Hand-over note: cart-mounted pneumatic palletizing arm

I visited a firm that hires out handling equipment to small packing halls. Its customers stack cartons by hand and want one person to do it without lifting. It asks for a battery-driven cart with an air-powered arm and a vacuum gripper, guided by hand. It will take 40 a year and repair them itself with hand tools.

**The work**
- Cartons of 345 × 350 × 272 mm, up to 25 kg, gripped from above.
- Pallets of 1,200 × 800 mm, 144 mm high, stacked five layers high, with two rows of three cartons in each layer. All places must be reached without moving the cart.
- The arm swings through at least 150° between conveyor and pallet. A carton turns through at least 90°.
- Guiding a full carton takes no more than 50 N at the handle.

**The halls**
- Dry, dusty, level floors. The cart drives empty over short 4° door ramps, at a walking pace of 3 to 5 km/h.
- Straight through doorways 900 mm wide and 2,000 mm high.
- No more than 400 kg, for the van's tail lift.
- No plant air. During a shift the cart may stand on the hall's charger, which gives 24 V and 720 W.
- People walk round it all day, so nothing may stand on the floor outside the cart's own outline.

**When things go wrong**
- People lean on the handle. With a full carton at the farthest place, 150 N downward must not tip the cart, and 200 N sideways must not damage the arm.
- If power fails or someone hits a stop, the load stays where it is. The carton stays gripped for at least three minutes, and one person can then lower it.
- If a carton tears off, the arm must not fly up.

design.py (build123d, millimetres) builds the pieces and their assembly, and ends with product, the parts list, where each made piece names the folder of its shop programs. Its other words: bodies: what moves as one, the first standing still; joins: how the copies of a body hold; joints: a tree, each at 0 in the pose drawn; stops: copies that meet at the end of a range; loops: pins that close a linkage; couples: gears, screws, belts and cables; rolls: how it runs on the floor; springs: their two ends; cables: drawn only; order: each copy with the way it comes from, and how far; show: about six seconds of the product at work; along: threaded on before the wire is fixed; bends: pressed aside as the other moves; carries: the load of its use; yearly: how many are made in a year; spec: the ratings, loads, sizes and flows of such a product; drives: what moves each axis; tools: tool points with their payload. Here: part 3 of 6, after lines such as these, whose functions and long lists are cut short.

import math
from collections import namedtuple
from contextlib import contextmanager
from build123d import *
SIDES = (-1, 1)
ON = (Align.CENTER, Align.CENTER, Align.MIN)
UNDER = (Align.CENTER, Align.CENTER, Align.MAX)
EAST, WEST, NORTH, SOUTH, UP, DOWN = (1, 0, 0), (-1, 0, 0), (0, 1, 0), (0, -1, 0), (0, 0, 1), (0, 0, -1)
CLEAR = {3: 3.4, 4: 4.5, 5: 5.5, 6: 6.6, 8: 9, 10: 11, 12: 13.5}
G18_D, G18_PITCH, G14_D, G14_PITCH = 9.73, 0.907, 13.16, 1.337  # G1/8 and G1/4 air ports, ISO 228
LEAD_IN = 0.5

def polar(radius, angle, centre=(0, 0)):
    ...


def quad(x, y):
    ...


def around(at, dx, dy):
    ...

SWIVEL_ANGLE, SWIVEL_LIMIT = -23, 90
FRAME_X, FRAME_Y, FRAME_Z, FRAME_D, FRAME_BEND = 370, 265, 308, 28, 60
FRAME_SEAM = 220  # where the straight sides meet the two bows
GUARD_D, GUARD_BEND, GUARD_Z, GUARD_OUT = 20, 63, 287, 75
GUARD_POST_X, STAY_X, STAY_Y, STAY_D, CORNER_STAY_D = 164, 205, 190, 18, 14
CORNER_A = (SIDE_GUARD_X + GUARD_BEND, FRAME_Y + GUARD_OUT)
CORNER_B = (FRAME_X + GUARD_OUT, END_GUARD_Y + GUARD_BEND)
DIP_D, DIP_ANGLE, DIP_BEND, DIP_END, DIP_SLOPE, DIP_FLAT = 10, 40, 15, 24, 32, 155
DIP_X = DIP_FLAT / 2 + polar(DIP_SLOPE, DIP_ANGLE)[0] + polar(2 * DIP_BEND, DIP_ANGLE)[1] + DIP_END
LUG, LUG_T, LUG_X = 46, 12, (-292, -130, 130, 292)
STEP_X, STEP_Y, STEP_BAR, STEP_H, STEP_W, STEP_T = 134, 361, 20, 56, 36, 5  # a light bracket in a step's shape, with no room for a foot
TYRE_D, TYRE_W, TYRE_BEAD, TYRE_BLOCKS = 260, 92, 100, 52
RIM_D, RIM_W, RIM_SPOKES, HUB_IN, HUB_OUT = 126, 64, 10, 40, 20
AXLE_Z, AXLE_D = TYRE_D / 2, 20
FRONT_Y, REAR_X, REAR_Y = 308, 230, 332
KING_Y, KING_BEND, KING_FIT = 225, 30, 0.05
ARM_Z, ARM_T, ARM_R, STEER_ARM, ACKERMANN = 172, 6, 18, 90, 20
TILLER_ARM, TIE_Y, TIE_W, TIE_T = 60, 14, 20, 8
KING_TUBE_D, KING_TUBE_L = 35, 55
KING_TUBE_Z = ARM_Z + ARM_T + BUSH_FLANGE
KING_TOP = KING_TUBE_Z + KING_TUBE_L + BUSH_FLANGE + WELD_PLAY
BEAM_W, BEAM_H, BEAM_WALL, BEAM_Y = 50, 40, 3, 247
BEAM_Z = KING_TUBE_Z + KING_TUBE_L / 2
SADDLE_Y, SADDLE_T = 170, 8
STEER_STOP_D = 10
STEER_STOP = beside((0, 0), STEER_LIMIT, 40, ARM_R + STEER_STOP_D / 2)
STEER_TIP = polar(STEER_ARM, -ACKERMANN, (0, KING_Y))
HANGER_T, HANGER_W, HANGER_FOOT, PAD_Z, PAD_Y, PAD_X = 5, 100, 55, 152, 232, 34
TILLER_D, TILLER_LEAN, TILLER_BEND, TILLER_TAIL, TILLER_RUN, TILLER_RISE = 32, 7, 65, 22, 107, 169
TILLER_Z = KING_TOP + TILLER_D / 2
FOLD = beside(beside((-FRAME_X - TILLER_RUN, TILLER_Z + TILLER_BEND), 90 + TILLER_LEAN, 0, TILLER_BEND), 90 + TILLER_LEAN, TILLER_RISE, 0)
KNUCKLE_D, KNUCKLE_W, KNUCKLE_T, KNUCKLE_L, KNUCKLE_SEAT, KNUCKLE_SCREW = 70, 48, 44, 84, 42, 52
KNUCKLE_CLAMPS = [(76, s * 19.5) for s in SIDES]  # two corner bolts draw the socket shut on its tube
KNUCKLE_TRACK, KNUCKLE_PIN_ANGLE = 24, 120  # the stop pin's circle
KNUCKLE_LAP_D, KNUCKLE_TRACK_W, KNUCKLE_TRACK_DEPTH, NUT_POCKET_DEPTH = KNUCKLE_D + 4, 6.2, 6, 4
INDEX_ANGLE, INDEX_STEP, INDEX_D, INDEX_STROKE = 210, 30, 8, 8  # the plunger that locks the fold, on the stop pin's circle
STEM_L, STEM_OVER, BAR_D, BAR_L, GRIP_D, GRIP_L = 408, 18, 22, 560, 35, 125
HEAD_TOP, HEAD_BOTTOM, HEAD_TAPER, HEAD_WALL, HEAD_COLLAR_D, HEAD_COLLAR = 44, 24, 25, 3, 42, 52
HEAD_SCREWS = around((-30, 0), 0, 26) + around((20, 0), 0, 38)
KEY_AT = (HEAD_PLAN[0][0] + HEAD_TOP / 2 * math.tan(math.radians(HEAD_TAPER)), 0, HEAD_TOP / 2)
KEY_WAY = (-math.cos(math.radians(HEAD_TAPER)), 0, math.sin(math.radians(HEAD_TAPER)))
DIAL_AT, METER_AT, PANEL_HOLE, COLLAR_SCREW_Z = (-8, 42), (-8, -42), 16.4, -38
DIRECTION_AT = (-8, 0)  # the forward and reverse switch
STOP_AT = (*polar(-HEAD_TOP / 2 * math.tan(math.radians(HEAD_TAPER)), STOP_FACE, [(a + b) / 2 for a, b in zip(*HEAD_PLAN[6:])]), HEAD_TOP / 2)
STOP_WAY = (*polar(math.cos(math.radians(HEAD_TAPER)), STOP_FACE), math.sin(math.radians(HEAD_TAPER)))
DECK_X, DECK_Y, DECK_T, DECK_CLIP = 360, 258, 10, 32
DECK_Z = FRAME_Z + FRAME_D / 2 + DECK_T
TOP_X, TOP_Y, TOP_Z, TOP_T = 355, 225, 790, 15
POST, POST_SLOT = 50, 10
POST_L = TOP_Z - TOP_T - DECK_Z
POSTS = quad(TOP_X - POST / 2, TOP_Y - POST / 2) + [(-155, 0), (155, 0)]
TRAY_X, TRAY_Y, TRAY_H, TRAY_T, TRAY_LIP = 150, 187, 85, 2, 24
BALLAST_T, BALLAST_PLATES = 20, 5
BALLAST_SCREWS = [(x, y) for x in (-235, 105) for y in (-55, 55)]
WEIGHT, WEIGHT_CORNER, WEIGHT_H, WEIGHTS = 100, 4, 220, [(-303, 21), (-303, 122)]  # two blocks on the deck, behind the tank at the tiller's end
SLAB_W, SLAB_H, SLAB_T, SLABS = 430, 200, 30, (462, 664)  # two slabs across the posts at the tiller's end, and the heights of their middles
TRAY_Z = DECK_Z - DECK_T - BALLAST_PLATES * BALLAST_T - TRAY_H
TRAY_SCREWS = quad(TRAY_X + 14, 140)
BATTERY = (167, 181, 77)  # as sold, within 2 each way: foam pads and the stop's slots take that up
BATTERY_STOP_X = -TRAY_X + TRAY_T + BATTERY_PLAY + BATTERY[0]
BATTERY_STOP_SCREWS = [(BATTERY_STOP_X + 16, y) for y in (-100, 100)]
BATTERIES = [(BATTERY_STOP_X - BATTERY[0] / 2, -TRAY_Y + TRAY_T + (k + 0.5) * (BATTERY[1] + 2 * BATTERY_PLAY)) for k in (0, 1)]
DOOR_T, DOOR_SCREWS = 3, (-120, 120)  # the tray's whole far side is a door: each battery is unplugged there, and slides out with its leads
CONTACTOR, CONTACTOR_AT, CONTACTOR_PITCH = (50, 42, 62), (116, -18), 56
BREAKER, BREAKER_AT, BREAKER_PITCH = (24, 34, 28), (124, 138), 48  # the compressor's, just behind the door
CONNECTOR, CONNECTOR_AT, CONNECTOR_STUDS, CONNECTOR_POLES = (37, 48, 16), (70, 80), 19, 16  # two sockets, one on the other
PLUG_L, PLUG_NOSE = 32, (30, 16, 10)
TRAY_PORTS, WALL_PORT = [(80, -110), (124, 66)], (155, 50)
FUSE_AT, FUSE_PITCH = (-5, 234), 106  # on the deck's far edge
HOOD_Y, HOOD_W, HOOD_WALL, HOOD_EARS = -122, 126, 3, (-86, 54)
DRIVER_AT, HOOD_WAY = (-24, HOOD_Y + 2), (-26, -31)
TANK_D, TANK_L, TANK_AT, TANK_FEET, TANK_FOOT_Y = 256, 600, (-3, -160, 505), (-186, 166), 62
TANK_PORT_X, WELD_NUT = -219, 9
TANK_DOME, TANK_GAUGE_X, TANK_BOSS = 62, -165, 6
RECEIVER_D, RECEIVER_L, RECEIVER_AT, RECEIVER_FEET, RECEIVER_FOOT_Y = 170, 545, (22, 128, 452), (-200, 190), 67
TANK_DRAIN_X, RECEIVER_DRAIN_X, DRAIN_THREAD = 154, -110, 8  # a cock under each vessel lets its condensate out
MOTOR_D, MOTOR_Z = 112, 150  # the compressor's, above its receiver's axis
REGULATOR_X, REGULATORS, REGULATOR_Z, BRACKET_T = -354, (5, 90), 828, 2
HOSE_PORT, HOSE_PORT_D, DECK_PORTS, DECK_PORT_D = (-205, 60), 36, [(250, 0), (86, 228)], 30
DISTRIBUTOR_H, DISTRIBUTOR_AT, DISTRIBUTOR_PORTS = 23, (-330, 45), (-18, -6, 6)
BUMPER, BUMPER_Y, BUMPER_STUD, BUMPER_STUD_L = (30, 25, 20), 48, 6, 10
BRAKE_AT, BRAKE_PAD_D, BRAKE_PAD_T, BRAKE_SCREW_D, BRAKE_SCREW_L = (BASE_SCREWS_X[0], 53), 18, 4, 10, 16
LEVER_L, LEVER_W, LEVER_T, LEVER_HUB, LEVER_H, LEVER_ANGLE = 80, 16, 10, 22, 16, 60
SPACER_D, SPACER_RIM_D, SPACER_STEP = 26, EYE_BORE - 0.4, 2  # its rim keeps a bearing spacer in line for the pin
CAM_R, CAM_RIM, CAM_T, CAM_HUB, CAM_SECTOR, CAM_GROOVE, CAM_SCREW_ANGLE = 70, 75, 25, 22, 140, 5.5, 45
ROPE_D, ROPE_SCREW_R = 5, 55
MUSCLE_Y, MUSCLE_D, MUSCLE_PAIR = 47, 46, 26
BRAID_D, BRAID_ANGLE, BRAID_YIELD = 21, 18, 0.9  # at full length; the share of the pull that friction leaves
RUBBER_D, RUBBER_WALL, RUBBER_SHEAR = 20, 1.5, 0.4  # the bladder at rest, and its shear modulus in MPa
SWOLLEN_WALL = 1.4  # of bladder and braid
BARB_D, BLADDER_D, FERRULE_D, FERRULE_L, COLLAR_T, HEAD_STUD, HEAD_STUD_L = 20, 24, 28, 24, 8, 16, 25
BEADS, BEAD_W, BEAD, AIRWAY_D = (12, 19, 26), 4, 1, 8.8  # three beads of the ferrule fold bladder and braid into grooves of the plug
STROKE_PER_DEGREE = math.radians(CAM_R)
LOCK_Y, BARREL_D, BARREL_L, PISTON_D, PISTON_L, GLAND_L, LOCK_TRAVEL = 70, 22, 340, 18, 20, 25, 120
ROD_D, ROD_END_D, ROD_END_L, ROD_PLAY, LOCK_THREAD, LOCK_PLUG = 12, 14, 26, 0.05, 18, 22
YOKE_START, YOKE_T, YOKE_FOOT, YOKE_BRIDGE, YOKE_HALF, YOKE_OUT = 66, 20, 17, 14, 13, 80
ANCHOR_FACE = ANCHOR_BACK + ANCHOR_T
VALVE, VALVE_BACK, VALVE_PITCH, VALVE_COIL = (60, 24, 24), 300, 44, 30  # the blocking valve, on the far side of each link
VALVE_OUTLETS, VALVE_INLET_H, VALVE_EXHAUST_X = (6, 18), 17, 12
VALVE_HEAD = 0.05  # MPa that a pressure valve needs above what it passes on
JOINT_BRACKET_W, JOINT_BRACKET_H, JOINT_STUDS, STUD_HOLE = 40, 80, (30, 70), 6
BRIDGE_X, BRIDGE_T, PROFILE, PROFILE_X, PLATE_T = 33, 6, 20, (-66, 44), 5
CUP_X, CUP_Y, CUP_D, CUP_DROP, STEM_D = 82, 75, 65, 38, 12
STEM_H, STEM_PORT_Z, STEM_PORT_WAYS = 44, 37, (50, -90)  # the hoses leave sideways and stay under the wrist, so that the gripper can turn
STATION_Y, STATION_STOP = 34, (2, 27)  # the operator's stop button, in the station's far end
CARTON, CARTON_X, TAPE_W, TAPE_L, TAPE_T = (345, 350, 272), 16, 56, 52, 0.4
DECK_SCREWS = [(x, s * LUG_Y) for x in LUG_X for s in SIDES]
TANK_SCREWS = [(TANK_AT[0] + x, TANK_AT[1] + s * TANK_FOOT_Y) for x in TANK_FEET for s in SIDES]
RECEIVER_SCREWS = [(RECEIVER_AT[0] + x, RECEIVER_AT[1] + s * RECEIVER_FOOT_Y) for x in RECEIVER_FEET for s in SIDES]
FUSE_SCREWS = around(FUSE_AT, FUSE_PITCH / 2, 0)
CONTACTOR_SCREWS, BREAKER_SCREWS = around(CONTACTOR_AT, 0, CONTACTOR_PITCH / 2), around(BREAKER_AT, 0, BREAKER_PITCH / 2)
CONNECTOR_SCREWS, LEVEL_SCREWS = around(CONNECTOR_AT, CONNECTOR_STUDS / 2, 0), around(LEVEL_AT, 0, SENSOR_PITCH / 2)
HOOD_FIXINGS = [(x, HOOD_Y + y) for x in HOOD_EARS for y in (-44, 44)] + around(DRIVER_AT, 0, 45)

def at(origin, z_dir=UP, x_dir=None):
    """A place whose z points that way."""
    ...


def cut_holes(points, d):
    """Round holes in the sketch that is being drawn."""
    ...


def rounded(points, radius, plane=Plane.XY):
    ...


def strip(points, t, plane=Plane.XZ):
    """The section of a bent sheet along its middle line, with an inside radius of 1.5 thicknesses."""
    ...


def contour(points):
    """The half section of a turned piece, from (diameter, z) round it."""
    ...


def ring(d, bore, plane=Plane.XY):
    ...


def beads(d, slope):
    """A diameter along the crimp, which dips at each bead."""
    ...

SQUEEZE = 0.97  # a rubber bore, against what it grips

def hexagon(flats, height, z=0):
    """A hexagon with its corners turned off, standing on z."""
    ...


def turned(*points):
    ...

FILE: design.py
def make_hand_knob(d, height, stud, length, lobes):
    with BuildPart() as knob:
        revolve(contour([(0, 0), (0.55 * d, 0), (0.55 * d, 0.3 * height), (d, 0.45 * height), (d, 0.85 * height), (0.8 * d, height), (0, height)]), Axis.Z)
        with PolarLocations(0.62 * d, lobes):
            Cylinder(0.17 * d, height, align=ON, mode=Mode.SUBTRACT)
        Cylinder(stud / 2, length, align=UNDER)
    return knob.part


def make_clamp_lever():
    with BuildPart() as lever:
        add(turned((0, 0), (LEVER_HUB, 0), (LEVER_HUB, LEVER_H - 2), (LEVER_HUB - 4, LEVER_H), (0, LEVER_H)))
        with BuildSketch(Plane.XY.offset(LEVER_H - LEVER_T - 2)):
            SlotOverall(LEVER_L, LEVER_W, align=(Align.MIN, Align.CENTER))
        extrude(amount=LEVER_T)
        Cylinder(BRAKE_SCREW_D / 2, BRAKE_SCREW_L, align=UNDER)
    return lever.part


def make_bumper():
    with BuildPart() as bumper:
        with BuildSketch():
            RectangleRounded(*BUMPER[:2], 2)
        extrude(amount=BUMPER[2])
        Cylinder(BUMPER_STUD / 2, BUMPER_STUD_L, align=UNDER)
    return bumper.part


def make_tyre():
    r, half, deep = TYRE_D / 2, TYRE_W / 2, 3
    with BuildSketch(Plane.XZ) as section:
        with Locations(((r + TYRE_BEAD / 2) / 2, 0)):
            RectangleRounded(r - TYRE_BEAD / 2, TYRE_W, 34)
        with Locations((TYRE_BEAD / 2, 0)):
            Rectangle(20, RIM_W - 8, align=(Align.MIN, Align.CENTER))
        with Locations(*[(TYRE_BEAD / 2, s * (RIM_W / 2 + 6)) for s in SIDES]):
            Rectangle(RIM_D - TYRE_BEAD, 20, mode=Mode.SUBTRACT)
    with BuildSketch(Plane.XZ) as notch:
        with Locations((r, half)):
            Rectangle(2 * 27, 2 * 36)
        with Locations(((r + TYRE_BEAD / 2) / 2, 0)):
            RectangleRounded(r - TYRE_BEAD / 2 - 2 * deep, TYRE_W - 2 * deep, 34 - deep, mode=Mode.SUBTRACT)
    with BuildPart() as groove:
        extrude(notch.sketch, amount=2.2, both=True)
    with BuildPart() as tyre:
        revolve(section.sketch, Axis.Z)
        with BuildSketch(Plane.XZ):
            with Locations(((r + TYRE_BEAD / 2) / 2 + 2, 0)):
                RectangleRounded(r - TYRE_BEAD / 2 - 22, TYRE_W - 18, 26)
            with Locations((r, -5), (r, 5)):
                Rectangle(2 * deep, 3)
        revolve(axis=Axis.Z, mode=Mode.SUBTRACT)
        with Locations(*[Rot(0, 0, (k + side / 2) * 360 / TYRE_BLOCKS) * Rot(180 * side, 0, 0) for k in range(TYRE_BLOCKS) for side in (0, 1)]):
            add(groove.part, mode=Mode.SUBTRACT)
    return tyre.part


def make_rim(driven):
    """A two-part rim with ten spokes and four bolts; it is keyed if it drives, and runs on a sleeve if not."""
    half, bore = RIM_W / 2, AXLE_D if driven else SPACER_D + 0.1
    with BuildPart() as rim:
        revolve(contour([(bore, -HUB_IN + 1), (40, -HUB_IN + 1), (40, -4), (TYRE_BEAD - 6, -4), (TYRE_BEAD - 6, -half), (RIM_D, -half - 4), (RIM_D, 4 - half), (TYRE_BEAD, 4 - half), (TYRE_BEAD, half - 4), (RIM_D, half - 4),
                         (RIM_D, half + 7), (RIM_D - 6, half + 7), (TYRE_BEAD - 6, half), (TYRE_BEAD - 6, 4), (34, 4), (32, HUB_OUT - (not driven)), (bore, HUB_OUT - (not driven))]), Axis.Z)
        with BuildPart(mode=Mode.PRIVATE) as spoke:
            with BuildSketch(Plane.XZ):
                Polygon((15, 0), (TYRE_BEAD / 2 - 2, 0), (TYRE_BEAD / 2 - 2, half - 2), (32, 18), (15, 16), align=None)
            extrude(amount=1.5, both=True)
        with PolarLocations(0, RIM_SPOKES, 18):
            add(spoke.part)
        with Locations(*[polar(34, a) for a in (0, 72, 180, 252)]):
            add(hexagon(10, 7, 4))
        if driven:
            Box(AXLE_D / 2 + 2.8, 6, 2 * HUB_IN, align=(Align.MIN, Align.CENTER, Align.CENTER), mode=Mode.SUBTRACT)
    return rim.part


def make_wheel_sleeve():
    return turned((AXLE_D, -HUB_IN), (SPACER_D + 4, -HUB_IN), (SPACER_D + 4, 0.8 - HUB_IN), (SPACER_D, 0.8 - HUB_IN), (SPACER_D, HUB_OUT), (AXLE_D, HUB_OUT))


def make_transaxle():
    """About the axle's middle: axle tubes with two pads, gear case, motor and brake."""
    end, motor = REAR_Y - HUB_IN - 8, (58, 48)
    with BuildPart() as axle:
        extrude(ring(36, 0, Plane.XZ), amount=end, both=True)
        with BuildSketch(Plane.XZ.offset(-30)):
            Circle(64)
            with Locations(motor):
                Circle(52)
        extrude(amount=-80)
        for d, start, length in ((96, -30, 190), (84, 160, 38)):
            with BuildSketch(Plane.XZ.offset(start)):
                with Locations(motor):
                    Circle(d / 2)
            extrude(amount=length)
        with Locations((motor[0] + 14, -203, motor[1])):
            Box(44, 10, 8)  # freewheel lever
        with Locations(*[(0, s * PAD_Y, PAD_Z - AXLE_Z) for s in SIDES]):
            Box(2 * PAD_X + 20, 36, 16, align=UNDER)
        with Locations(*[(*p, PAD_Z - AXLE_Z) for p in quad(PAD_X, PAD_Y)]):
            Cylinder(4, 16, align=UNDER, mode=Mode.SUBTRACT)
        with Locations(*[at((0, s * end, 0), (0, -s, 0)) for s in SIDES]):
            Cylinder(AXLE_D / 2 + 0.03, 160, align=ON, mode=Mode.SUBTRACT)
    return axle.part


def make_half_shaft():
    with BuildPart() as shaft:
        revolve(contour([(0, -HUB_IN - 165), (AXLE_D, -HUB_IN - 165), (AXLE_D, -HUB_IN - 7.8), (30, -HUB_IN - 7.8), (30, 1 - HUB_IN), (AXLE_D, 1 - HUB_IN), (AXLE_D, HUB_OUT - 1), (12, HUB_OUT - 1), (12, HUB_OUT + 19), (0, HUB_OUT + 19)]), Axis.Z)
        with Locations((AXLE_D / 2, 0, -10)):
            Box(5, 6, 45)  # key
    return shaft.part


def make_grip(d, length):
    return turned((SQUEEZE * BAR_D, -length), (d + 3, -length), (d + 3, 5 - length), (d - 2, 8 - length), (d, -length / 2), (d - 1, -8), (d + 2, -5), (d + 2, 1), (d - 4, 4), (0, 4), (0, 0), (SQUEEZE * BAR_D, 0))


def make_thumb_throttle():
    with BuildPart() as throttle:
        extrude(ring(42, BAR_D), amount=26)
        with BuildSketch(Plane.XY.offset(14)):
            with Locations((0, -32)):
                SlotCenterToCenter(14, 22, rotation=90)
        extrude(amount=12)
        with BuildSketch(Plane.XY.offset(14)):
            with Locations((0, -38)):
                RectangleRounded(28, 20, 8)
        extrude(amount=46)
    return throttle.part


def make_panel_unit(d, height, key=False, neck=16):
    """A switch, dial, meter or socket with a threaded neck."""
    with BuildPart() as unit:
        revolve(contour([(0, -20), (neck - 2, -20), (neck - 2, -12), (neck, -12), (neck, 0), (d, 0), (d, height - 2), (d - 4, height), (0, height)]), Axis.Z)
        if key:
            with BuildSketch(Plane.YZ):
                with Locations((0, height + 12)):
                    RectangleRounded(28, 28, 10)
            extrude(amount=5, both=True)
    return unit.part


def make_handle_stop():
    return turned((0, -20), (14, -20), (14, -12), (16, -12), (16, 0), (20, 0), (20, 5), (14, 5), (14, 11), (30, 12), (30, 18), (22, 21), (0, 21))


def make_battery():
    with BuildPart() as battery:
        Box(*BATTERY, align=ON)
        fillet(battery.edges(), 3)
        with Locations(*[(BATTERY[0] / 2 + 4, y, 58) for y in (-70, 70)]):
            Box(10, 14, 12)  # terminals
    return battery.part


def make_battery_socket():
    with BuildPart() as socket:
        Box(*CONNECTOR, align=ON)
        with Locations((0, CONNECTOR[1] / 2, CONNECTOR[2] / 2)):
            Box(*PLUG_NOSE, align=(Align.CENTER, Align.MAX, Align.CENTER), mode=Mode.SUBTRACT)
        with Locations(*around((0, 0), CONNECTOR_STUDS / 2, 0)):
            Cylinder(STUD_HOLE / 2, CONNECTOR[2], align=ON, mode=Mode.SUBTRACT)
    return socket.part


def make_battery_plug():
    with BuildPart() as plug:
        Box(CONNECTOR[0], PLUG_L, CONNECTOR[2] - 1, align=(Align.CENTER, Align.MIN, Align.CENTER))
        Box(*PLUG_NOSE, align=(Align.CENTER, Align.MAX, Align.CENTER))
    return plug.part


def make_footed_unit(size, foot, pitch):
    """A contactor, breaker, fuse holder, speed controller, level switch or tilt sensor: a case on a foot with two holes along y."""
    with BuildPart() as unit:
        Box(*size, align=ON)
        fillet(unit.edges().filter_by(Axis.Z), 3)
        Box(foot, pitch + 12, 3, align=ON)
        with Locations(*around((0, 0), 0, pitch / 2)):
            Cylinder(STUD_HOLE / 2, 3, align=ON, mode=Mode.SUBTRACT)
    return unit.part


def vessel(d, length, dome, height, feet, foot_y, foot_w, leg, drain):
    """A welded air receiver along x, with a drain boss below, on two bent feet with weld nuts."""
    with BuildPart() as shell:
        for wall, mode in ((0, Mode.ADD), (2.5, Mode.SUBTRACT)):
            with BuildSketch():
                Rectangle(length - 2 * dome, d - 2 * wall)
                with Locations(*around((0, 0), length / 2 - dome, 0)):
                    Ellipse(dome - wall, d / 2 - wall)
                split(bisect_by=Plane.XZ, keep=Keep.BOTTOM)
            revolve(axis=Axis.X, mode=mode)
        top = -math.sqrt((d / 2 - 1) ** 2 - leg**2)
        for x in feet:
            extrude(strip([(-leg, top), (-leg, 1.5 - height), (leg, 1.5 - height), (leg, top)], 3, Plane.YZ.offset(x)), amount=foot_w / 2, both=True)
        with Locations(*[(x, s * foot_y, -height) for x in feet for s in SIDES]):
            Cylinder(7, WELD_NUT, align=ON)
            Cylinder(4, WELD_NUT, align=ON, mode=Mode.SUBTRACT)
        with Locations((drain, 0, -d / 2 - TANK_BOSS)):
            Cylinder(12, TANK_BOSS + 2, align=ON)
            Cylinder(G14_D / 2, 2 * TANK_BOSS, align=ON, mode=Mode.SUBTRACT)
    return shell.part


def make_tank():
    r = TANK_D / 2
    with BuildPart() as tank:
        add(vessel(TANK_D, TANK_L, TANK_DOME, TANK_AT[2] - DECK_Z, TANK_FEET, TANK_FOOT_Y, 44, 88, TANK_DRAIN_X))
        with BuildLine(Plane.XZ) as handle:
            FilletPolyline((-62, r - 1.5), (-60, r + 46), (58, r + 46), (60, r - 1.5), radius=14)
        sweep(ring(10, 0, Plane(handle.line @ 0, z_dir=handle.line % 0)), handle.wire())
        with Locations(at((TANK_L / 2 - 1.5, 0, 0), EAST), *[Pos(x, 0, r - 2) for x in (TANK_PORT_X, TANK_GAUGE_X)]):
            Cylinder(12, TANK_BOSS + 2, align=ON)  # inlet, outlet and gauge bosses
        with Locations((TANK_GAUGE_X, 0, r + TANK_BOSS)):
            Cylinder(G18_D / 2, 12, align=UNDER, mode=Mode.SUBTRACT)
        with Locations(*[at((s * (TANK_L / 2 - TANK_DOME), 0, 0), (-s, 0, 0)) for s in SIDES]):
            add(turned((TANK_D - 2, 0.5), (TANK_D, 0.5), (TANK_D + 2, 2.5), (TANK_D + 2, 4.5), (TANK_D, 6.5), (TANK_D - 2, 6.5)))  # girth welds
    return tank.part


def make_tank_cock():
    with BuildPart() as cock:
        add(hexagon(19, 12))
        with Locations(at((0, 0, 12), (0.6, 0, 0.8))):
            add(turned((0, -4), (16, -4), (16, 14), (22, 14), (22, 30), (18, 30), (18, 44), (13, 48), (0, 48)))
    return cock.part


def make_drain_cock():
    with BuildPart() as cock:
        add(hexagon(17, 6))
        add(turned((0, -DRAIN_THREAD), (G14_D, -DRAIN_THREAD), (G14_D, 0), (15, 0), (15, 19), (13, 21), (0, 21)))
        with Locations(at((0, 0, 13), EAST)):
            add(turned((0, -18), (14, -18), (14, -10), (8, -10), (8, 18), (6, 20), (0, 20)))  # knob and hose tail
    return cock.part


def make_receiver():
    with BuildPart() as receiver:
        add(vessel(RECEIVER_D, RECEIVER_L, 45, RECEIVER_AT[2] - DECK_Z, RECEIVER_FEET, RECEIVER_FOOT_Y, 36, 81, RECEIVER_DRAIN_X))
        with Locations((-30, 0, RECEIVER_D / 2 - 1.5)):
            Box(210, 30, MOTOR_Z - MOTOR_D / 2 - RECEIVER_D / 2 + 1.5, align=ON)  # the motor's saddle
    return receiver.part


def make_compressor_motor():
    with BuildPart() as motor:
        with Locations(at((-77, 0, MOTOR_Z), EAST)):
            add(turned((0, 0), (MOTOR_D, 0), (MOTOR_D, 154), (MOTOR_D - 14, 162), (50, 162), (50, 185), (0, 185)))
    return motor.part


def make_compressor_pump():
    with BuildPart() as pump:
        with Locations(at((-77, 0, MOTOR_Z), WEST)):
            add(turned((0, 0), (MOTOR_D, 0), (MOTOR_D, 10), (100, 14), (100, 74), (80, 84), (0, 84)))
        with Locations((-120, 0, MOTOR_Z)):
            Cylinder(27, 110, align=ON)
        with Locations(*[(-120, 0, MOTOR_Z + z) for z in range(58, 110, 10)]):
            Box(72, 72, 3)  # cooling fins
    return pump.part


def make_compressor_intake():
    with BuildPart() as intake:
        with Locations(at((-161, 0, MOTOR_Z), WEST)):
            add(turned((0, 0), (24, 0), (24, 72), (84, 76), (84, 114), (76, 118), (0, 118)))
    return intake.part


def make_pressure_switch():
    with BuildPart() as switch:
        with Locations((212, 0, 140)):
            Box(62, 70, 92, align=ON)
        fillet(switch.edges(), 6)
        with Locations((212, 0, RECEIVER_D / 2)):
            Cylinder(11, 56, align=ON)
        with Locations(at((165, 0, 125), EAST)):
            Cylinder(8, 96, align=ON)  # relief valve and outlet
    return switch.part


def make_regulator():
    """Its panel thread runs up z from the face that meets the bracket; the gauge port looks along x."""
    with BuildPart() as body:
        Box(40, 40, 44, align=UNDER)
        fillet(body.edges().filter_by(Axis.Z), 8)
        Cylinder(14, 10, align=ON)
        with Locations(*[at((0, y, -44), DOWN) for y in (-10, 10)]):
            Cylinder(7, 18, align=ON)  # push-in ports
        with Locations(at((20, 0, -34), WEST)):
            Cylinder(G18_D / 2, 10, align=ON, mode=Mode.SUBTRACT)
    return body.part


def make_regulator_knob():
    with BuildPart() as knob:
        revolve(contour([(0, 10), (27, 10), (27, 32), (23, 36), (0, 36)]), Axis.Z)
        with PolarLocations(14.5, 12):
            Cylinder(2, 80, mode=Mode.SUBTRACT)
    return knob.part


def make_gauge():
    return turned((0, -8), (G18_D, -8), (G18_D, 0), (14, 0), (14, 6), (40, 6), (42, 8), (42, 28), (38, 28), (38, 26), (0, 26))


def make_gauge_dial():
    return turned((0, 26), (38, 26), (38, 27.5), (0, 27.5))


def make_cock():
    with BuildPart() as cock:
        Box(22, 22, 34, align=ON)
        Box(16, 46, 4, align=ON)
        with Locations(at((0, 0, 22), EAST)):
            Cylinder(8, 52)
        with Locations(*around((0, 0), 0, 18)):
            Cylinder(CLEAR[4] / 2, 4, align=ON, mode=Mode.SUBTRACT)
    return cock.part


def make_cock_handle():
    with BuildPart() as handle:
        with BuildSketch(Plane.XZ):
            Polygon((-34, 40), (-8, 34), (12, 34), (12, 56), (0, 56), (-6, 46), (-34, 46), align=None)
        extrude(amount=6, both=True)
    return handle.part


def make_blocking_valve():
    """Two solenoid valves in one body: the inlet is on top, the exhaust in one side, and two outlets at the end."""
    length, width, height = VALVE
    with BuildPart() as valve:
        Box(*VALVE, align=ON)
        with Locations((-(length + VALVE_COIL) / 2, 0, 1)):
            Box(VALVE_COIL, width - 2, height - 2, align=ON)  # coils and plugs
        with Locations(*[at((length / 2, 0, z), EAST) for z in VALVE_OUTLETS]):
            Cylinder(5.5, 12, align=ON)  # push-in ports
        with Locations((0, 0, height)):
            Cylinder(G14_D / 2, 9, align=UNDER, mode=Mode.SUBTRACT)
        with Locations(at((VALVE_EXHAUST_X, -width / 2, height / 2), NORTH)):
            Cylinder(G18_D / 2, 7, align=ON, mode=Mode.SUBTRACT)
        with Locations(*around((0, 0), VALVE_PITCH / 2, 0)):
            Cylinder(CLEAR[5] / 2, height, align=ON, mode=Mode.SUBTRACT)
    return valve.part


def make_elbow_fitting():
    with BuildPart() as fitting:
        add(hexagon(17, 6))
        add(turned((0, -8), (G14_D, -8), (G14_D, 0), (16, 0), (16, 24), (14, 26), (0, 26)))
        with Locations(at((0, 0, VALVE_INLET_H), EAST)):
            Cylinder(7, 24, align=ON)  # push-in port
    return fitting.part


def make_silencer():
    with BuildPart() as silencer:
        add(hexagon(12, 5))
        add(turned((0, -6), (G18_D, -6), (G18_D, 5), (8, 13), (0, 13)))
    return silencer.part


def make_air_distributor():
    with BuildPart() as block:
        Box(16, 70, DISTRIBUTOR_H, align=ON)
        with Locations(at((0, 35, 13), NORTH), *[at((8, -y, 13), EAST) for y in DISTRIBUTOR_PORTS]):
            Cylinder(5.5, 12, align=ON)  # push-in ports
        with Locations(*around((0, 0), 0, 30)):
            Cylinder(CLEAR[4] / 2, DISTRIBUTOR_H, align=ON, mode=Mode.SUBTRACT)
    return block.part


def make_air_unit(d, height, pitch):
    """A pressure valve or a filter: a ported head with two ears along x, and a bonnet or bowl."""
    with BuildPart() as unit:
        Box(pitch - 12, pitch - 12, 30, align=ON)
        Box(pitch + 10, 16, 4, align=ON)
        add(turned((0, 30), (d, 30), (d, height - 10), (d - 16, height), (0, height)))
        with Locations(at((0, 0, 17), NORTH)):
            Cylinder(8, pitch + 20)  # push-in ports
        with Locations(*around((0, 0), pitch / 2, 0)):
            Cylinder(CLEAR[4] / 2, 4, align=ON, mode=Mode.SUBTRACT)
    return unit.part


def make_stop_button():
    return turned((0, -44), (20, -44), (20, -13), (22, -13), (22, 0), (29.5, 0), (29.5, 11), (20, 11), (20, 20), (40, 22), (40, 34), (30, 39), (0, 39))


def muscle_length(stage):
    """The sleeve's length as drawn, from collar to collar."""
    return stage.length - ANCHOR_FACE - YOKE_START - YOKE_T - stage.stroke - 2 * COLLAR_T


def muscle_pull(stage, degrees):
    """The most that a stage's four muscles pull with, when its link stands so far above its lowest: the braid's pull, less what the bladder takes to swell."""
    long = 1 - degrees * STROKE_PER_DEGREE / (muscle_length(stage) + stage.stroke - 2 * FERRULE_L)
    cos, sin = polar(1, BRAID_ANGLE)
    braid = (stage.cap - VALVE_HEAD) * math.pi / 4 * (BRAID_D / sin) ** 2 * (3 * (cos * long) ** 2 - 1)
    girth, lay = (1 - (cos * long) ** 2) / sin**2, (cos / sin) ** 2  # the squares of the stretch round it and of the braid's slope
    rubber = RUBBER_SHEAR * math.pi * (RUBBER_D - RUBBER_WALL) * RUBBER_WALL * long * (lay - 1 + (girth - lay * long**2) / (girth * long**2) ** 2)
    return 100 * math.floor(4 * (BRAID_YIELD * braid - rubber) / 100)


def make_muscle_sleeve(stage):
    length, swell = muscle_length(stage), 36
    with BuildPart() as muscle:
        for neck, belly, mode in ((BLADDER_D / 2, MUSCLE_D / 2, Mode.ADD), (SQUEEZE * BARB_D / 2, MUSCLE_D / 2 - SWOLLEN_WALL, Mode.SUBTRACT)):
            with BuildSketch(Plane.XZ):
                with BuildLine():
                    end = [(0, 0), (neck, 0), *[(d / 2, z - COLLAR_T) for d, z in beads(2 * neck, BEAD)], (neck, FERRULE_L)]
                    Polyline(*[(r, length - z) for r, z in reversed(end)], *end)
                    TangentArc((belly, FERRULE_L + swell), (neck, FERRULE_L), tangent=(0, -1))
                    Line((belly, FERRULE_L + swell), (belly, length - FERRULE_L - swell))
                    TangentArc((belly, length - FERRULE_L - swell), (neck, length - FERRULE_L), tangent=(0, 1))
                make_face()
            revolve(axis=Axis.Z, mode=mode)
    return muscle.part


def make_lock_barrel():
    """From its tail up z; its valves, coil and oil store lie between the tail's thread and the piston's room."""
    top = BARREL_L - GLAND_L
    floor, room, gland = top - PISTON_L - LOCK_TRAVEL, PISTON_D + ROD_PLAY, ROD_D + ROD_PLAY
    return turned((0, LOCK_THREAD), (8, LOCK_THREAD), (8, 0), (BARREL_D - 1, 0), (BARREL_D, LEAD_IN), (BARREL_D, BARREL_L - 1), (BARREL_D - 2, BARREL_L), (gland, BARREL_L), (gland, top), (room, top), (room, floor), (0, floor))


def make_lock_rod(stage, travel):
    """From its end at the yoke up z; the piston's spare travel is shared between the two ends of the stage's range."""
    piston = stage.length - ANCHOR_FACE - YOKE_START - YOKE_T - BARREL_L + GLAND_L + (LOCK_TRAVEL - travel * STROKE_PER_DEGREE) / 2
    return turned((0, LOCK_THREAD), (8, LOCK_THREAD), (8, 0), (ROD_END_D, 0), (ROD_END_D, ROD_END_L - 2), (ROD_D, ROD_END_L), (ROD_D, piston), (PISTON_D, piston), (PISTON_D, piston + PISTON_L), (0, piston + PISTON_L))


def make_fitting(thread, twin=False):
    """A push-in fitting for 6 mm tube, with one outlet or two."""
    with BuildPart() as fitting:
        add(hexagon(12, 8))
        Cylinder(thread / 2, 6, align=UNDER)
        if twin:
            with Locations((0, 0, 8)):
                Box(14, 10, 5, align=ON)
        with Locations(*[(x, 0, 8 + 3 * twin) for x in ((-6, 6) if twin else (0,))]):
            Cylinder(5.5, 12 - 3 * twin, align=ON)
        with Locations(*[(x, 0, 20) for x in ((-6, 6) if twin else (0,))]):
            Cylinder(3, 8, align=UNDER, mode=Mode.SUBTRACT)
        Cylinder(thread / 4, 25, mode=Mode.SUBTRACT)
    return fitting.part


def make_rope_stud():
    return turned((0, -34), (8, -34), (8, 7), (9, 7), (9, 34), (7, 38), (0, 38))


def make_rope_stop():
    with BuildPart() as stop:
        with BuildSketch():
            SlotCenterPoint(((ROPE_SCREW_R - CAM_R) / 2, 0), (0, 0), 13)
            cut_holes([(ROPE_SCREW_R - CAM_R, 0)], CLEAR[6])
        extrude(amount=6)
        Cylinder(5, 16, align=ON)
    return stop.part


def make_cup():
    with BuildPart() as cup:
        outside = [(20, -7), (44, -8), (48, -11), (46, -15), (36, -17), (48, -20), (50, -24), (48, -28), (40, -30), (CUP_D, 1.5 - CUP_DROP), (CUP_D, -CUP_DROP)]
        inside = [(CUP_D - 5, -CUP_DROP), (34, -31), (43, -24), (29, -17), (40, -12), (STEM_D, -11), (STEM_D, -7)]
        revolve(contour(outside + inside), Axis.Z)
    return cup.part


def make_cup_stem():
    with BuildPart() as stem:
        add(hexagon(19, 7, -7))
        revolve(contour([(0, -11), (STEM_D, -11), (STEM_D, STEM_H), (0, STEM_H)]), Axis.Z)
        with Locations(at((STEM_D / 2, 0, STEM_PORT_Z), WEST)):
            Cylinder(3, 8, align=ON, mode=Mode.SUBTRACT)  # push-in port
        Cylinder(2, 2 * STEM_PORT_Z, mode=Mode.SUBTRACT)
    return stem.part


def make_ported_block(size, ports):
    """An ejector or a manifold: push-in ports on top, and two M4 threads below."""
    with BuildPart() as block:
        Box(*size, align=ON)
        with Locations(*[(0, y, size[2]) for y in ports]):
            Cylinder(5, 12, align=ON)
        with Locations(*around((0, 0), 0, 22)):
            Cylinder(2, 9, align=ON, mode=Mode.SUBTRACT)
    return block.part


def make_station():
    with BuildPart() as station:
        extrude(rounded([(-12, 0), (6, 0), (16, 22), (16, 34), (-4, 50), (-12, 50)], 3, Plane.XZ), amount=STATION_Y, both=True)
        with Locations(*[at((6, s * 15, 42), (16, 0, 20)) for s in SIDES]):
            Cylinder(9, 6)  # grip and release buttons
        with Locations(at((STATION_STOP[0], STATION_Y, STATION_STOP[1]), SOUTH)):
            Cylinder(8, STATION_Y, align=ON, mode=Mode.SUBTRACT)  # to its terminals
        with Locations(*around((0, 0), 0, 22)):
            Cylinder(2, 9, align=ON, mode=Mode.SUBTRACT)
    return station.part


def make_carton_sensor():
    return turned((0, -14), (28, -14), (32, -11), (32, 0), (6, 0), (6, PLATE_T), (0, PLATE_T))


def make_carton():
    length, width, height = CARTON
    with BuildPart() as carton:
        Box(*CARTON, align=UNDER)
        fillet(carton.edges(), 3)
        with Locations((0, 0, -4)):
            Box(*[v - 8 for v in CARTON], align=UNDER, mode=Mode.SUBTRACT)
        with Locations(*[(i * (length + TAPE_W) / 4, j * width / 2, -4) for i, j in quad(1, 1)]):
            Box((length - TAPE_W) / 2 - 12, 4, 1.5, align=UNDER, mode=Mode.SUBTRACT)  # the gaps under the flaps
        with BuildSketch(Plane.YZ.offset(-TAPE_W / 2)):
            with Locations((0, -height / 2)):
                RectangleRounded(width + 2 * TAPE_T, height + 2 * TAPE_T, 3)
                RectangleRounded(width - 2, height - 2, 3, mode=Mode.SUBTRACT)
                Rectangle(2 * width, height - 2 * TAPE_L, mode=Mode.SUBTRACT)
        extrude(amount=TAPE_W)  # tape over the top and the bottom
    return carton.part


ROLLER_BEARING_BORE = 35  # bore
ROLLER_BEARING_OD = 72  # outside diameter
ROLLER_BEARING_T = 18.25  # width in all, back to back
ROLLER_BEARING_B = 17  # width of the inner ring
ROLLER_BEARING_CW = 15  # width of the outer ring
ROLLER_BEARING_RI = 1.5  # inner ring: corner radius at the back, smallest
ROLLER_BEARING_RO = 1.5  # outer ring: corner radius at the back, smallest
ROLLER_BEARING_ROLLER = 8.7  # roller diameter, middle
ROLLER_BEARING_N = 17  # rollers
ROLLER_BEARING_ANGLE = 13.856  # outer raceway from the axis
ROLLER_BEARING_LEAN = 11.931  # roller axis from the shaft's axis
ROLLER_BEARING_APEX = -117.359  # height where the cones meet
ROLLER_BEARING_S = 129.395  # from there to the roller's middle


def make_roller_bearing_outer_ring():
    slope = math.tan(math.radians(ROLLER_BEARING_ANGLE))
    with BuildPart() as ring:
        Cylinder(ROLLER_BEARING_OD / 2, ROLLER_BEARING_CW, align=(Align.CENTER, Align.CENTER, Align.MIN))
        fillet(ring.edges().filter_by(GeomType.CIRCLE).sort_by(Axis.Z)[0], ROLLER_BEARING_RO)
        Cone(0.04 - ROLLER_BEARING_APEX * slope, 0.04 + (ROLLER_BEARING_CW - ROLLER_BEARING_APEX) * slope, ROLLER_BEARING_CW, align=(Align.CENTER, Align.CENTER, Align.MIN), mode=Mode.SUBTRACT)
    return ring.part


def make_roller_bearing_inner_ring():
    half = math.radians(ROLLER_BEARING_ANGLE - ROLLER_BEARING_LEAN)  # the roller's own taper
    slope = math.tan(math.radians(ROLLER_BEARING_LEAN) - half)
    long = 0.68 * ROLLER_BEARING_B
    low, high = ROLLER_BEARING_T - 0.87 * ROLLER_BEARING_B, ROLLER_BEARING_T - 0.19 * ROLLER_BEARING_B  # the raceway lies between two ribs
    r_low, r_high = (low - ROLLER_BEARING_APEX) * slope + 0.05, (high - ROLLER_BEARING_APEX) * slope + 0.05
    cage = (ROLLER_BEARING_BORE + ROLLER_BEARING_OD) / 4 + 0.2 * ROLLER_BEARING_ROLLER
    flare = 0.41 * ROLLER_BEARING_B * math.tan(math.radians(ROLLER_BEARING_LEAN))
    with BuildPart() as ring:
        with Locations((0, 0, (low + high) / 2)):
            Cone(cage - flare, cage + flare, 0.82 * ROLLER_BEARING_B)
            Cone(cage - flare - 0.12 * ROLLER_BEARING_ROLLER, cage + flare - 0.12 * ROLLER_BEARING_ROLLER, 0.82 * ROLLER_BEARING_B, mode=Mode.SUBTRACT)
        with Locations(*[Rot(0, 0, 360 * k / ROLLER_BEARING_N) * Pos(0, 0, ROLLER_BEARING_APEX) * Rot(0, ROLLER_BEARING_LEAN, 0) * Pos(0, 0, ROLLER_BEARING_S) for k in range(ROLLER_BEARING_N)]):
            Cone((ROLLER_BEARING_S - long / 2) * math.tan(half), (ROLLER_BEARING_S + long / 2) * math.tan(half), long)
        with BuildSketch(Plane.XZ):
            Polygon((ROLLER_BEARING_BORE / 2, ROLLER_BEARING_T - ROLLER_BEARING_B), (r_low + 0.12 * ROLLER_BEARING_ROLLER, ROLLER_BEARING_T - ROLLER_BEARING_B), (r_low + 0.12 * ROLLER_BEARING_ROLLER, low), (r_low, low), (r_high, high),
                    (r_high + 0.35 * ROLLER_BEARING_ROLLER, high), (r_high + 0.35 * ROLLER_BEARING_ROLLER, ROLLER_BEARING_T), (ROLLER_BEARING_BORE / 2, ROLLER_BEARING_T), align=None)
        revolve(axis=Axis.Z)
        fillet(ring.edges().filter_by(GeomType.CIRCLE).group_by(Axis.Z)[-1].sort_by(SortBy.RADIUS)[0], ROLLER_BEARING_RI)
    return ring.part


# Where every copy stands, in the order in which the product goes together

PLACES, BODIES, JOINS, ORDER = {}, {"cart": []}, [], []
BENCHES = [ORDER]
WORLD, UPRIGHT, FLIP, HALF_TURN = Location(), Rot(90, 0, 0), Rot(180, 0, 0), Rot(0, 0, 180)
ARM = Rot(0, 0, SWIVEL_ANGLE)


def point(frame, *p):
    return [round(v, 4) for v in (frame * Pos(*p)).position]


def heading(frame, way):
    return [round(v, 6) for v in (frame * Pos(way)).position - frame.position]


def pivot_at(p, frame=ARM):
    return frame * Pos(p[0], 0, p[1])


def facing(frame, p, y, side):
    """On a side face of the arm, with z looking out of it."""
    return frame * at((p[0], side * y, p[1]), (0, side, 0))


def standing(frame, y, t, side):
    """An upright plate whose inner face lies y from the middle."""
    return frame * Pos(0, y + t if side > 0 else -y, 0) * UPRIGHT


def toward(side):
    return WORLD if side > 0 else HALF_TURN


def copy_of(piece, body, place):
    PLACES.setdefault(piece, []).append(place)
    BODIES.setdefault(body, []).append(f"{piece}-{len(PLACES[piece])}")
    return BODIES[body][-1]


def move_in(names, frame, way, travel):
    """One step of assembly; a list of moves is the way out, from its place."""
    moves = {"path": [heading(frame, m) for m in way]} if isinstance(way, list) else {"from": heading(frame, way), "travel": travel}
    BENCHES[-1].append({"put": names, **moves})


def put(piece, body, place, way=UP, travel=60, **joins):
    """One copy, which comes from that way of its own axes and is joined to the copies named."""
    name = copy_of(piece, body, place)
    move_in([name], place, way, travel)
    for kind, others in joins.items():
        JOINS.extend([name, other, kind] for other in ([others] if isinstance(others, str) else others))
    return name


def put_unit(parts, way=UP, travel=60):
    """The parts of one bought unit, each as (piece, body, place)."""
    names = [copy_of(*part) for part in parts]
    move_in(names, parts[0][2], way, travel)
    return names


@contextmanager
def bench(name, frame, way, travel=0):
    """What is put inside is built aside, and then comes in as one."""
    BENCHES.append([])
    yield
    ORDER.append({"group": name, "steps": BENCHES.pop()})
    move_in(["@" + name], frame, way, travel)


def screws(d, length, body, places, depth=0):
    move_in([copy_of(f"Screw M{d}x{length}", body, place) for place in places], places[0], UP, length + depth + 5)


def over(points, z, way=UP, frame=WORLD):
    return [frame * at((*p, z), way) for p in points]


def spring_pin(d, length, body, place, *into):
    return put(f"Spring pin {d}x{length}", body, place, UP, length + 10, press=into)


def bearing(size, housing, outer_body, inner_body, place):
    outer, _ = put_unit([(f"Bearing {size} outer ring", outer_body, place), (f"Bearing {size} inner ring", inner_body, place)], UP, 30)
    JOINS.append([outer, housing, "press"])


def dowel(d, length, depth, body, place, into):
    put(f"Dowel {d}x{length}", body, place * Pos(0, 0, -depth), UP, depth + 10, press=into)


def tie_screw(body, place):
    """Its thick washer bridges the spigot's hole in the cheek."""
    put("Thick washer M8", body, place, UP, 20)
    screws(8, 25, body, [place * Pos(0, 0, 4)])

def build_chassis():
    bows = [put("Frame bow", "cart", Pos(FRAME_SEAM, -FRAME_Y, FRAME_Z))]
    tubes = {s: put("Frame side", "cart", Pos(0, s * FRAME_Y, FRAME_Z), weld=bows[0]) for s in SIDES}
    bows.append(put("Frame bow", "cart", HALF_TURN * Pos(FRAME_SEAM, -FRAME_Y, FRAME_Z), EAST, weld=tubes.values()))
    for x, y in DECK_SCREWS:
        s = 1 if y > 0 else -1
        put("Deck lug", "cart", Pos(x, y, DECK_Z - DECK_T - LUG_T), (0, -s, 0), weld=bows[x < 0] if abs(x) > FRAME_SEAM else tubes[s])
    saddles = []
    for s in SIDES:
        put("Axle hanger", "cart", Pos(REAR_X, s * PAD_Y, PAD_Z) * toward(s), DOWN, weld=[bows[0], tubes[s]])
        saddles.append(put("Beam saddle", "cart", Pos(-FRAME_X, s * SADDLE_Y + SADDLE_T / 2, BEAM_Z + BEAM_H / 2) * UPRIGHT, SOUTH, weld=bows[1]))
    with bench("front axle", WORLD, DOWN, 60):
        beam = put("Front beam", "cart", Pos(-FRAME_X, 0, BEAM_Z), weld=saddles)
        for y in (-KING_Y, 0, KING_Y):
            put("Kingpin tube", "cart", Pos(-FRAME_X, y, KING_TUBE_Z), weld=beam)
        for s in SIDES:
            spring_pin(STEER_STOP_D, 60, "cart", Pos(STEER_STOP[0] - FRAME_X, s * STEER_STOP[1], ARM_Z + 27) * Rot(0, 0, 90 + s * 90) * FLIP, beam)
    rise, sides, ends = FRAME_Z - GUARD_Z, {}, {}
    for s in SIDES:
        y = s * (FRAME_Y + GUARD_OUT)
        stays = [put("Guard stay", "cart", at((i * STAY_X, y, GUARD_Z), EAST, (0, -s * GUARD_OUT, rise)), WEST, weld=tubes[s]) for i in SIDES]
        with bench(f"side guard {s}", PLACES["Guard stay"][-1], WEST, 60):
            guard = sides[s] = put("Side guard", "cart", Pos(DIP_X, y, GUARD_Z) * UPRIGHT, weld=stays)
            for i in SIDES:
                put("Guard post", "cart", at((i * GUARD_POST_X, y, GUARD_Z), (i, 0, 0), UP), [(0, 0, -50), (-150, 0, 0)], weld=guard)
            dip = put("Guard dip", "cart", Pos(-DIP_X, y, GUARD_Z + (GUARD_D - DIP_D) / 2) * UPRIGHT, weld=guard)
            for i in SIDES:
                put("Step lug", "cart", Pos(i * STEP_X, s * STEP_Y, GUARD_Z + GUARD_D / 2) * toward(s), NORTH, weld=dip)
    for s in SIDES:
        x = s * (FRAME_X + GUARD_OUT)
        stays = [put("Guard stay", "cart", at((x, j * STAY_Y, GUARD_Z), NORTH, (-s * GUARD_OUT, 0, rise)), WEST, weld=bows[s < 0]) for j in SIDES]
        with bench(f"end guard {s}", PLACES["Guard stay"][-1], WEST, 60):
            ends[s, -1] = put("End guard half", "cart", at((x, 0, GUARD_Z), WEST, SOUTH), weld=stays[0])
            post = put("Guard post", "cart", at((x, 0, GUARD_Z), NORTH, UP), weld=ends[s, -1])
            ends[s, 1] = put("End guard half", "cart", at((x, 0, GUARD_Z), EAST, NORTH), EAST, weld=[stays[1], post, ends[s, -1]])
    for i, j in quad(1, 1):
        span = (i * (CORNER_B[0] - CORNER_A[0]), j * (CORNER_B[1] - CORNER_A[1]), 0)
        put("Corner stay", "cart", at((i * CORNER_A[0], j * CORNER_A[1], GUARD_Z + GUARD_BEND), UP, span), UP, 80, weld=[sides[j], ends[i, j]])
    for s in SIDES:
        bars, top = around((0, s * STEP_Y), STEP_X, 0), GUARD_Z + GUARD_D / 2
        with bench(f"step {s}", toward(s), NORTH, 60):
            put("Step strip", "cart", Pos(0, s * STEP_Y, top - STEP_H - STEP_T) * toward(s))
            for place in over(bars, top - STEP_H):
                put("Step bar", "cart", place)
            screws(6, 16, "cart", over(bars, top - STEP_H - STEP_T, DOWN))
        screws(6, 16, "cart", over(bars, top + STEP_T))


SIDE_NAME = {-1: "near", 1: "far"}
STEM = pivot_at(FOLD, WORLD) * Rot(0, -TILLER_LEAN, 0)
HEAD = STEM * Pos(0, 0, STEM_L)
INDEX = STEM * at((0, 0, 0), SOUTH, UP) * Pos(*polar(KNUCKLE_TRACK, INDEX_ANGLE), -KNUCKLE_T / 2) * FLIP


def end_screw(body, place):
    put("Thick washer M10", body, place, UP, 25)
    screws(10, 20, body, [place * Pos(0, 0, 4)])


def build_running_gear():
    for k, y in enumerate((-KING_Y, 0, KING_Y)):
        for z, way in ((KING_TUBE_Z, DOWN), (KING_TUBE_Z + KING_TUBE_L, UP)):
            put("Kingpin bush", "cart", at((-FRAME_X, y, z), way), UP, 25, press=f"Kingpin tube-{k + 1}")
    for s in SIDES:
        body, wheel = f"{SIDE_NAME[s]} kingpin", at((-FRAME_X, s * FRONT_Y, AXLE_Z), (0, s, 0))
        with bench(body, WORLD, DOWN, 80):
            kingpin = put("Kingpin", body, at((-FRAME_X, s * KING_Y, KING_TOP), (s, 0, 0), DOWN))
            put("Steering arm", body, Pos(-FRAME_X, s * KING_Y, ARM_Z) * Rot(0, 0, -s * ACKERMANN), UP, 80, weld=kingpin)
            put("Axle collar", body, wheel * Pos(0, 0, -HUB_IN - ARM_T), UP, 80, weld=kingpin)
        end_screw(body, Pos(-FRAME_X, s * KING_Y, KING_TOP))
    tube = put("Tiller tube", "tiller", at((TILLER_TAIL - FRAME_X, 0, TILLER_Z), NORTH, WEST), EAST, 150)
    with bench("tiller pivot", WORLD, DOWN, 110):
        pivot = put("Tiller pivot", "tiller", Pos(-FRAME_X, 0, ARM_Z))
        put("Tiller arm", "tiller", Pos(-FRAME_X, 0, ARM_Z), DOWN, weld=pivot)
    spring_pin(8, 32, "tiller", at((-FRAME_X, 0, TILLER_Z), SOUTH), pivot, tube)
    for s in SIDES:
        first, last = (TILLER_ARM - FRAME_X, s * TIE_Y), (STEER_TIP[0] - FRAME_X, s * STEER_TIP[1])
        put("Tie rod", f"{SIDE_NAME[s]} tie rod", at((*first, ARM_Z - TIE_T - 1), UP, (last[0] - first[0], last[1] - first[1], 0)), DOWN)
        for end, body in ((first, "tiller"), (last, f"{SIDE_NAME[s]} kingpin")):
            put("Shoulder screw 8x10", body, at((*end, ARM_Z), DOWN), UP, 30)
            put("Nut M6", body, Pos(*end, ARM_Z + ARM_T), UP, 20)
    rear = {s: at((REAR_X, s * REAR_Y, AXLE_Z), (0, s, 0)) for s in SIDES}
    put_unit([("Transaxle", "cart", Pos(REAR_X, 0, AXLE_Z))] + [("Half shaft", f"{SIDE_NAME[s]} rear wheel", rear[s]) for s in SIDES], DOWN, 120)
    screws(8, 20, "cart", over([(REAR_X + x, y) for x, y in quad(PAD_X, PAD_Y)], PAD_Z + HANGER_T))
    for s in SIDES:
        body = f"{SIDE_NAME[s]} rear wheel"
        put_unit([("Rear rim", body, rear[s]), ("Rear tyre", body, rear[s])], UP, 120)
        put("Washer M12", body, rear[s] * Pos(0, 0, HUB_OUT))
        put("Lock nut M12", body, rear[s] * Pos(0, 0, HUB_OUT + 2.5))
        body, kingpin, wheel = f"{SIDE_NAME[s]} front wheel", f"{SIDE_NAME[s]} kingpin", at((-FRAME_X, s * FRONT_Y, AXLE_Z), (0, s, 0))
        put_unit([("Front rim", body, wheel), ("Front tyre", body, wheel), ("Wheel bearing sleeve", kingpin, wheel)], UP, 120)
        end_screw(kingpin, wheel * Pos(0, 0, HUB_OUT))


def knuckle(body, place, near):
    """Near tells which of its faces, up or down its z, takes the corner bolts' heads."""
    name = put("Fold knuckle", body, place, WEST)
    screws(5, 45, body, over([(KNUCKLE_SCREW, 0)], -KNUCKLE_T / 2, DOWN, place))
    screws(4, 50, body, over(KNUCKLE_CLAMPS, near * KNUCKLE_T / 2, (0, 0, near), place))
    for spot in over(KNUCKLE_CLAMPS, -near * KNUCKLE_T / 2, (0, 0, -near), place):
        put("Flange nut M4", body, spot, UP, 15)
    return name


def build_tiller():
    place = STEM * at((0, 0, 0), NORTH, DOWN)
    lower = knuckle("tiller", place, -1)
    spring_pin(6, 20, "tiller", place * Rot(0, 0, KNUCKLE_PIN_ANGLE + 90) * Pos(0, -KNUCKLE_TRACK, -5), lower)
    with bench("stem", WORLD, NORTH, 60):
        stem = put("Tiller stem", "stem", STEM)
        bar = put("Handlebar", "stem", HEAD, SOUTH, BAR_L, weld=stem)
        put("Head bottom", "stem", HEAD, DOWN, STEM_L)
        with bench("control head", HEAD, UP, 60):
            put("Head top", "stem", HEAD)
            for unit, place in (("Key switch", at(KEY_AT, KEY_WAY, NORTH)), ("Handle stop", at(STOP_AT, STOP_WAY)), ("Speed dial", Pos(*DIAL_AT, HEAD_TOP)),
                                ("Direction switch", Pos(*DIRECTION_AT, HEAD_TOP)), ("Battery meter", Pos(*METER_AT, HEAD_TOP))):
                put(unit, "stem", HEAD * place)
                put("Panel nut M16", "stem", HEAD * place * Pos(0, 0, -HEAD_WALL) * FLIP, UP, 20)
        for place in over(HEAD_SCREWS, -6, DOWN, HEAD):
            put("Tapping screw 3.5x16", "stem", place)
        put("Tapping screw 2.9x9.5", "stem", HEAD * at((0, -HEAD_COLLAR_D / 2, COLLAR_SCREW_Z), SOUTH))
        put("Thumb throttle", "stem", HEAD * at((0, GRIP_L + 26 - BAR_L / 2, 0), SOUTH), UP, 170, clamp=bar)
        for s in SIDES:
            put("Tiller grip", "stem", HEAD * at((0, s * BAR_L / 2, 0), (0, s, 0)), UP, GRIP_L + 10, press=bar)
        knuckle("stem", STEM * at((0, 0, 0), SOUTH, UP), 1)
    put("Nut M10", "stem", STEM * at((0, KNUCKLE_T / 2 - NUT_POCKET_DEPTH, 0), NORTH, UP))
    put("Fold knob", "stem", STEM * at((0, -KNUCKLE_T / 2, 0), SOUTH))
    put_unit([("Index plunger", "stem", INDEX), ("Index pin", "fold catch", INDEX)])


def tray_fixing(piece, place, points, z, way, foot):
    """A unit on the tray's welded studs."""
    put(piece, "cart", place, DOWN if piece == "Driver hood" else UP)
    for stud in over(points, z, way):
        put("Flange nut M4", "cart", stud * Pos(0, 0, foot), UP, 15)


def gauge(place, way=UP):
    put_unit([(part, "cart", place) for part in ("Gauge", "Gauge dial")], way)


def drain_cock(centre, x, d):
    put("Drain cock", "cart", Pos(centre) * at((x, 0, -d / 2 - TANK_BOSS), DOWN), [(0, 0, DRAIN_THREAD + 2), (-40, 0, 0), (0, 0, 40)])


def build_deck():
    under, floor = DECK_Z - DECK_T, TRAY_Z + TRAY_T
    with bench("deck", WORLD, UP, 300):
        deck = put("Deck", "cart", Pos(0, 0, under))
        for place in over(DECK_PORTS, under):
            put("Deck grommet", "cart", place, snap=deck)
        for place in over(POSTS, DECK_Z):
            put("Post", "cart", place)
        screws(8, 30, "cart", over(POSTS, under, DOWN))
        for place in over(WEIGHTS, DECK_Z):
            put("Ballast block", "cart", place)
        screws(12, 30, "cart", over(WEIGHTS, under, DOWN))
        for z in SLABS:
            spots = [at((-TOP_X - SLAB_T, y, z), WEST) for _, y in POSTS[:2]]
            for place in spots:
                put("Slot nut M8", "cart", place * Pos(0, 0, -SLAB_T - POST / 10), SOUTH, POST_L)  # down the slot from the post's open top
            put("Ballast slab", "cart", at((-TOP_X, 0, z), WEST))
            for place in spots:
                put("Washer M8", "cart", place)
            screws(8, 45, "cart", [place * Pos(0, 0, 1.6) for place in spots])
        put("Fuse holder", "cart", at((*FUSE_AT, DECK_Z), UP, NORTH))
        screws(5, 12, "cart", over(FUSE_SCREWS, DECK_Z + 3))
        for k in range(1, BALLAST_PLATES + 1):
            put("Ballast plate" if k < BALLAST_PLATES else "Ballast base", "cart", Pos(0, 0, under - k * BALLAST_T), DOWN)
        screws(12, 110, "cart", over(BALLAST_SCREWS, DECK_Z))
        with bench("tank", WORLD, SOUTH, 300):
            put_unit([("Air tank", "cart", Pos(TANK_AT)), ("Tank cock", "cart", Pos(TANK_AT) * Pos(TANK_PORT_X, 0, TANK_D / 2 + TANK_BOSS))])
            drain_cock(TANK_AT, TANK_DRAIN_X, TANK_D)
        gauge(Pos(TANK_AT) * Pos(TANK_GAUGE_X, 0, TANK_D / 2 + TANK_BOSS), [(0, 0, 10), (0, -80, 0)])
        with bench("compressor", WORLD, UP, 450):
            put_unit([(part, "cart", Pos(RECEIVER_AT)) for part in ("Receiver", "Compressor motor", "Compressor pump", "Compressor intake", "Pressure switch")])
            drain_cock(RECEIVER_AT, RECEIVER_DRAIN_X, RECEIVER_D)
        screws(8, 20, "cart", over(TANK_SCREWS + RECEIVER_SCREWS, under, DOWN), BALLAST_PLATES * BALLAST_T)
        for place in over(BATTERIES, TRAY_Z + TRAY_H, DOWN):
            put("Battery pad", "cart", place, glue="Ballast base-1")
        with bench("battery tray", WORLD, DOWN, 60):
            tray = put("Battery tray", "cart", Pos(0, 0, TRAY_Z))
            for stud in over(CONTACTOR_SCREWS + BREAKER_SCREWS + BATTERY_STOP_SCREWS, floor) + over(HOOD_FIXINGS, TRAY_Z, DOWN):
                put("Steel stud M4x12", "cart", stud, weld=tray)
            for stud in over(CONNECTOR_SCREWS, floor):
                put("Steel stud M4x40", "cart", stud, weld=tray)
            for place in [*over(TRAY_PORTS, TRAY_Z), at((TRAY_X - TRAY_T, WALL_PORT[0], TRAY_Z + WALL_PORT[1]), EAST)]:
                put("Tray grommet", "cart", place, snap=tray)
            tray_fixing("Battery stop", Pos(BATTERY_STOP_X, 0, floor), BATTERY_STOP_SCREWS, floor, UP, BRACKET_T)
            tray_fixing("Contactor", Pos(*CONTACTOR_AT, floor), CONTACTOR_SCREWS, floor, UP, 3)
            tray_fixing("Compressor breaker", Pos(*BREAKER_AT, floor), BREAKER_SCREWS, floor, UP, 3)
            put("Battery socket", "cart", Pos(*CONNECTOR_AT, floor))
            tray_fixing("Battery socket", Pos(*CONNECTOR_AT, floor + CONNECTOR[2]), CONNECTOR_SCREWS, floor, UP, 2 * CONNECTOR[2])
            tray_fixing("Speed controller", Pos(*DRIVER_AT, TRAY_Z) * FLIP, HOOD_FIXINGS[4:], TRAY_Z, DOWN, 3)
            tray_fixing("Driver hood", Pos(0, HOOD_Y, TRAY_Z), HOOD_FIXINGS[:4], TRAY_Z, DOWN, 2 * HOOD_WALL)
        screws(6, 12, "cart", over(TRAY_SCREWS, TRAY_Z + TRAY_H - TRAY_T, DOWN))
    screws(8, 35, "cart", over(DECK_SCREWS, under - LUG_T, DOWN))
    for place in over(DECK_SCREWS, DECK_Z):
        put("Nut M8", "cart", place, [(0, 0, 15), (0, math.copysign(60, place.position.Y), 0)])
    for k, place in enumerate(over(BATTERIES, floor)):
        put("Battery", "cart", place, NORTH, 2 * TRAY_Y + 10)
        put("Battery plug", "cart", Pos(CONNECTOR_AT[0], CONNECTOR_AT[1] + CONNECTOR[1] / 2, floor + (k + 0.5) * CONNECTOR[2]), NORTH, 110, press=f"Battery socket-{k + 1}")
    with bench("battery door", WORLD, NORTH, 60):
        door = put("Battery door", "cart", Pos(0, TRAY_Y + DOOR_T, TRAY_Z) * UPRIGHT)
        put("Door pad", "cart", Pos(BATTERIES[1][0], TRAY_Y, floor + BATTERY[2] / 2) * UPRIGHT, glue=door)
    screws(6, 16, "cart", [at((x, TRAY_Y + DOOR_T, TRAY_Z + TRAY_H + BALLAST_T / 2), NORTH) for x in DOOR_SCREWS])
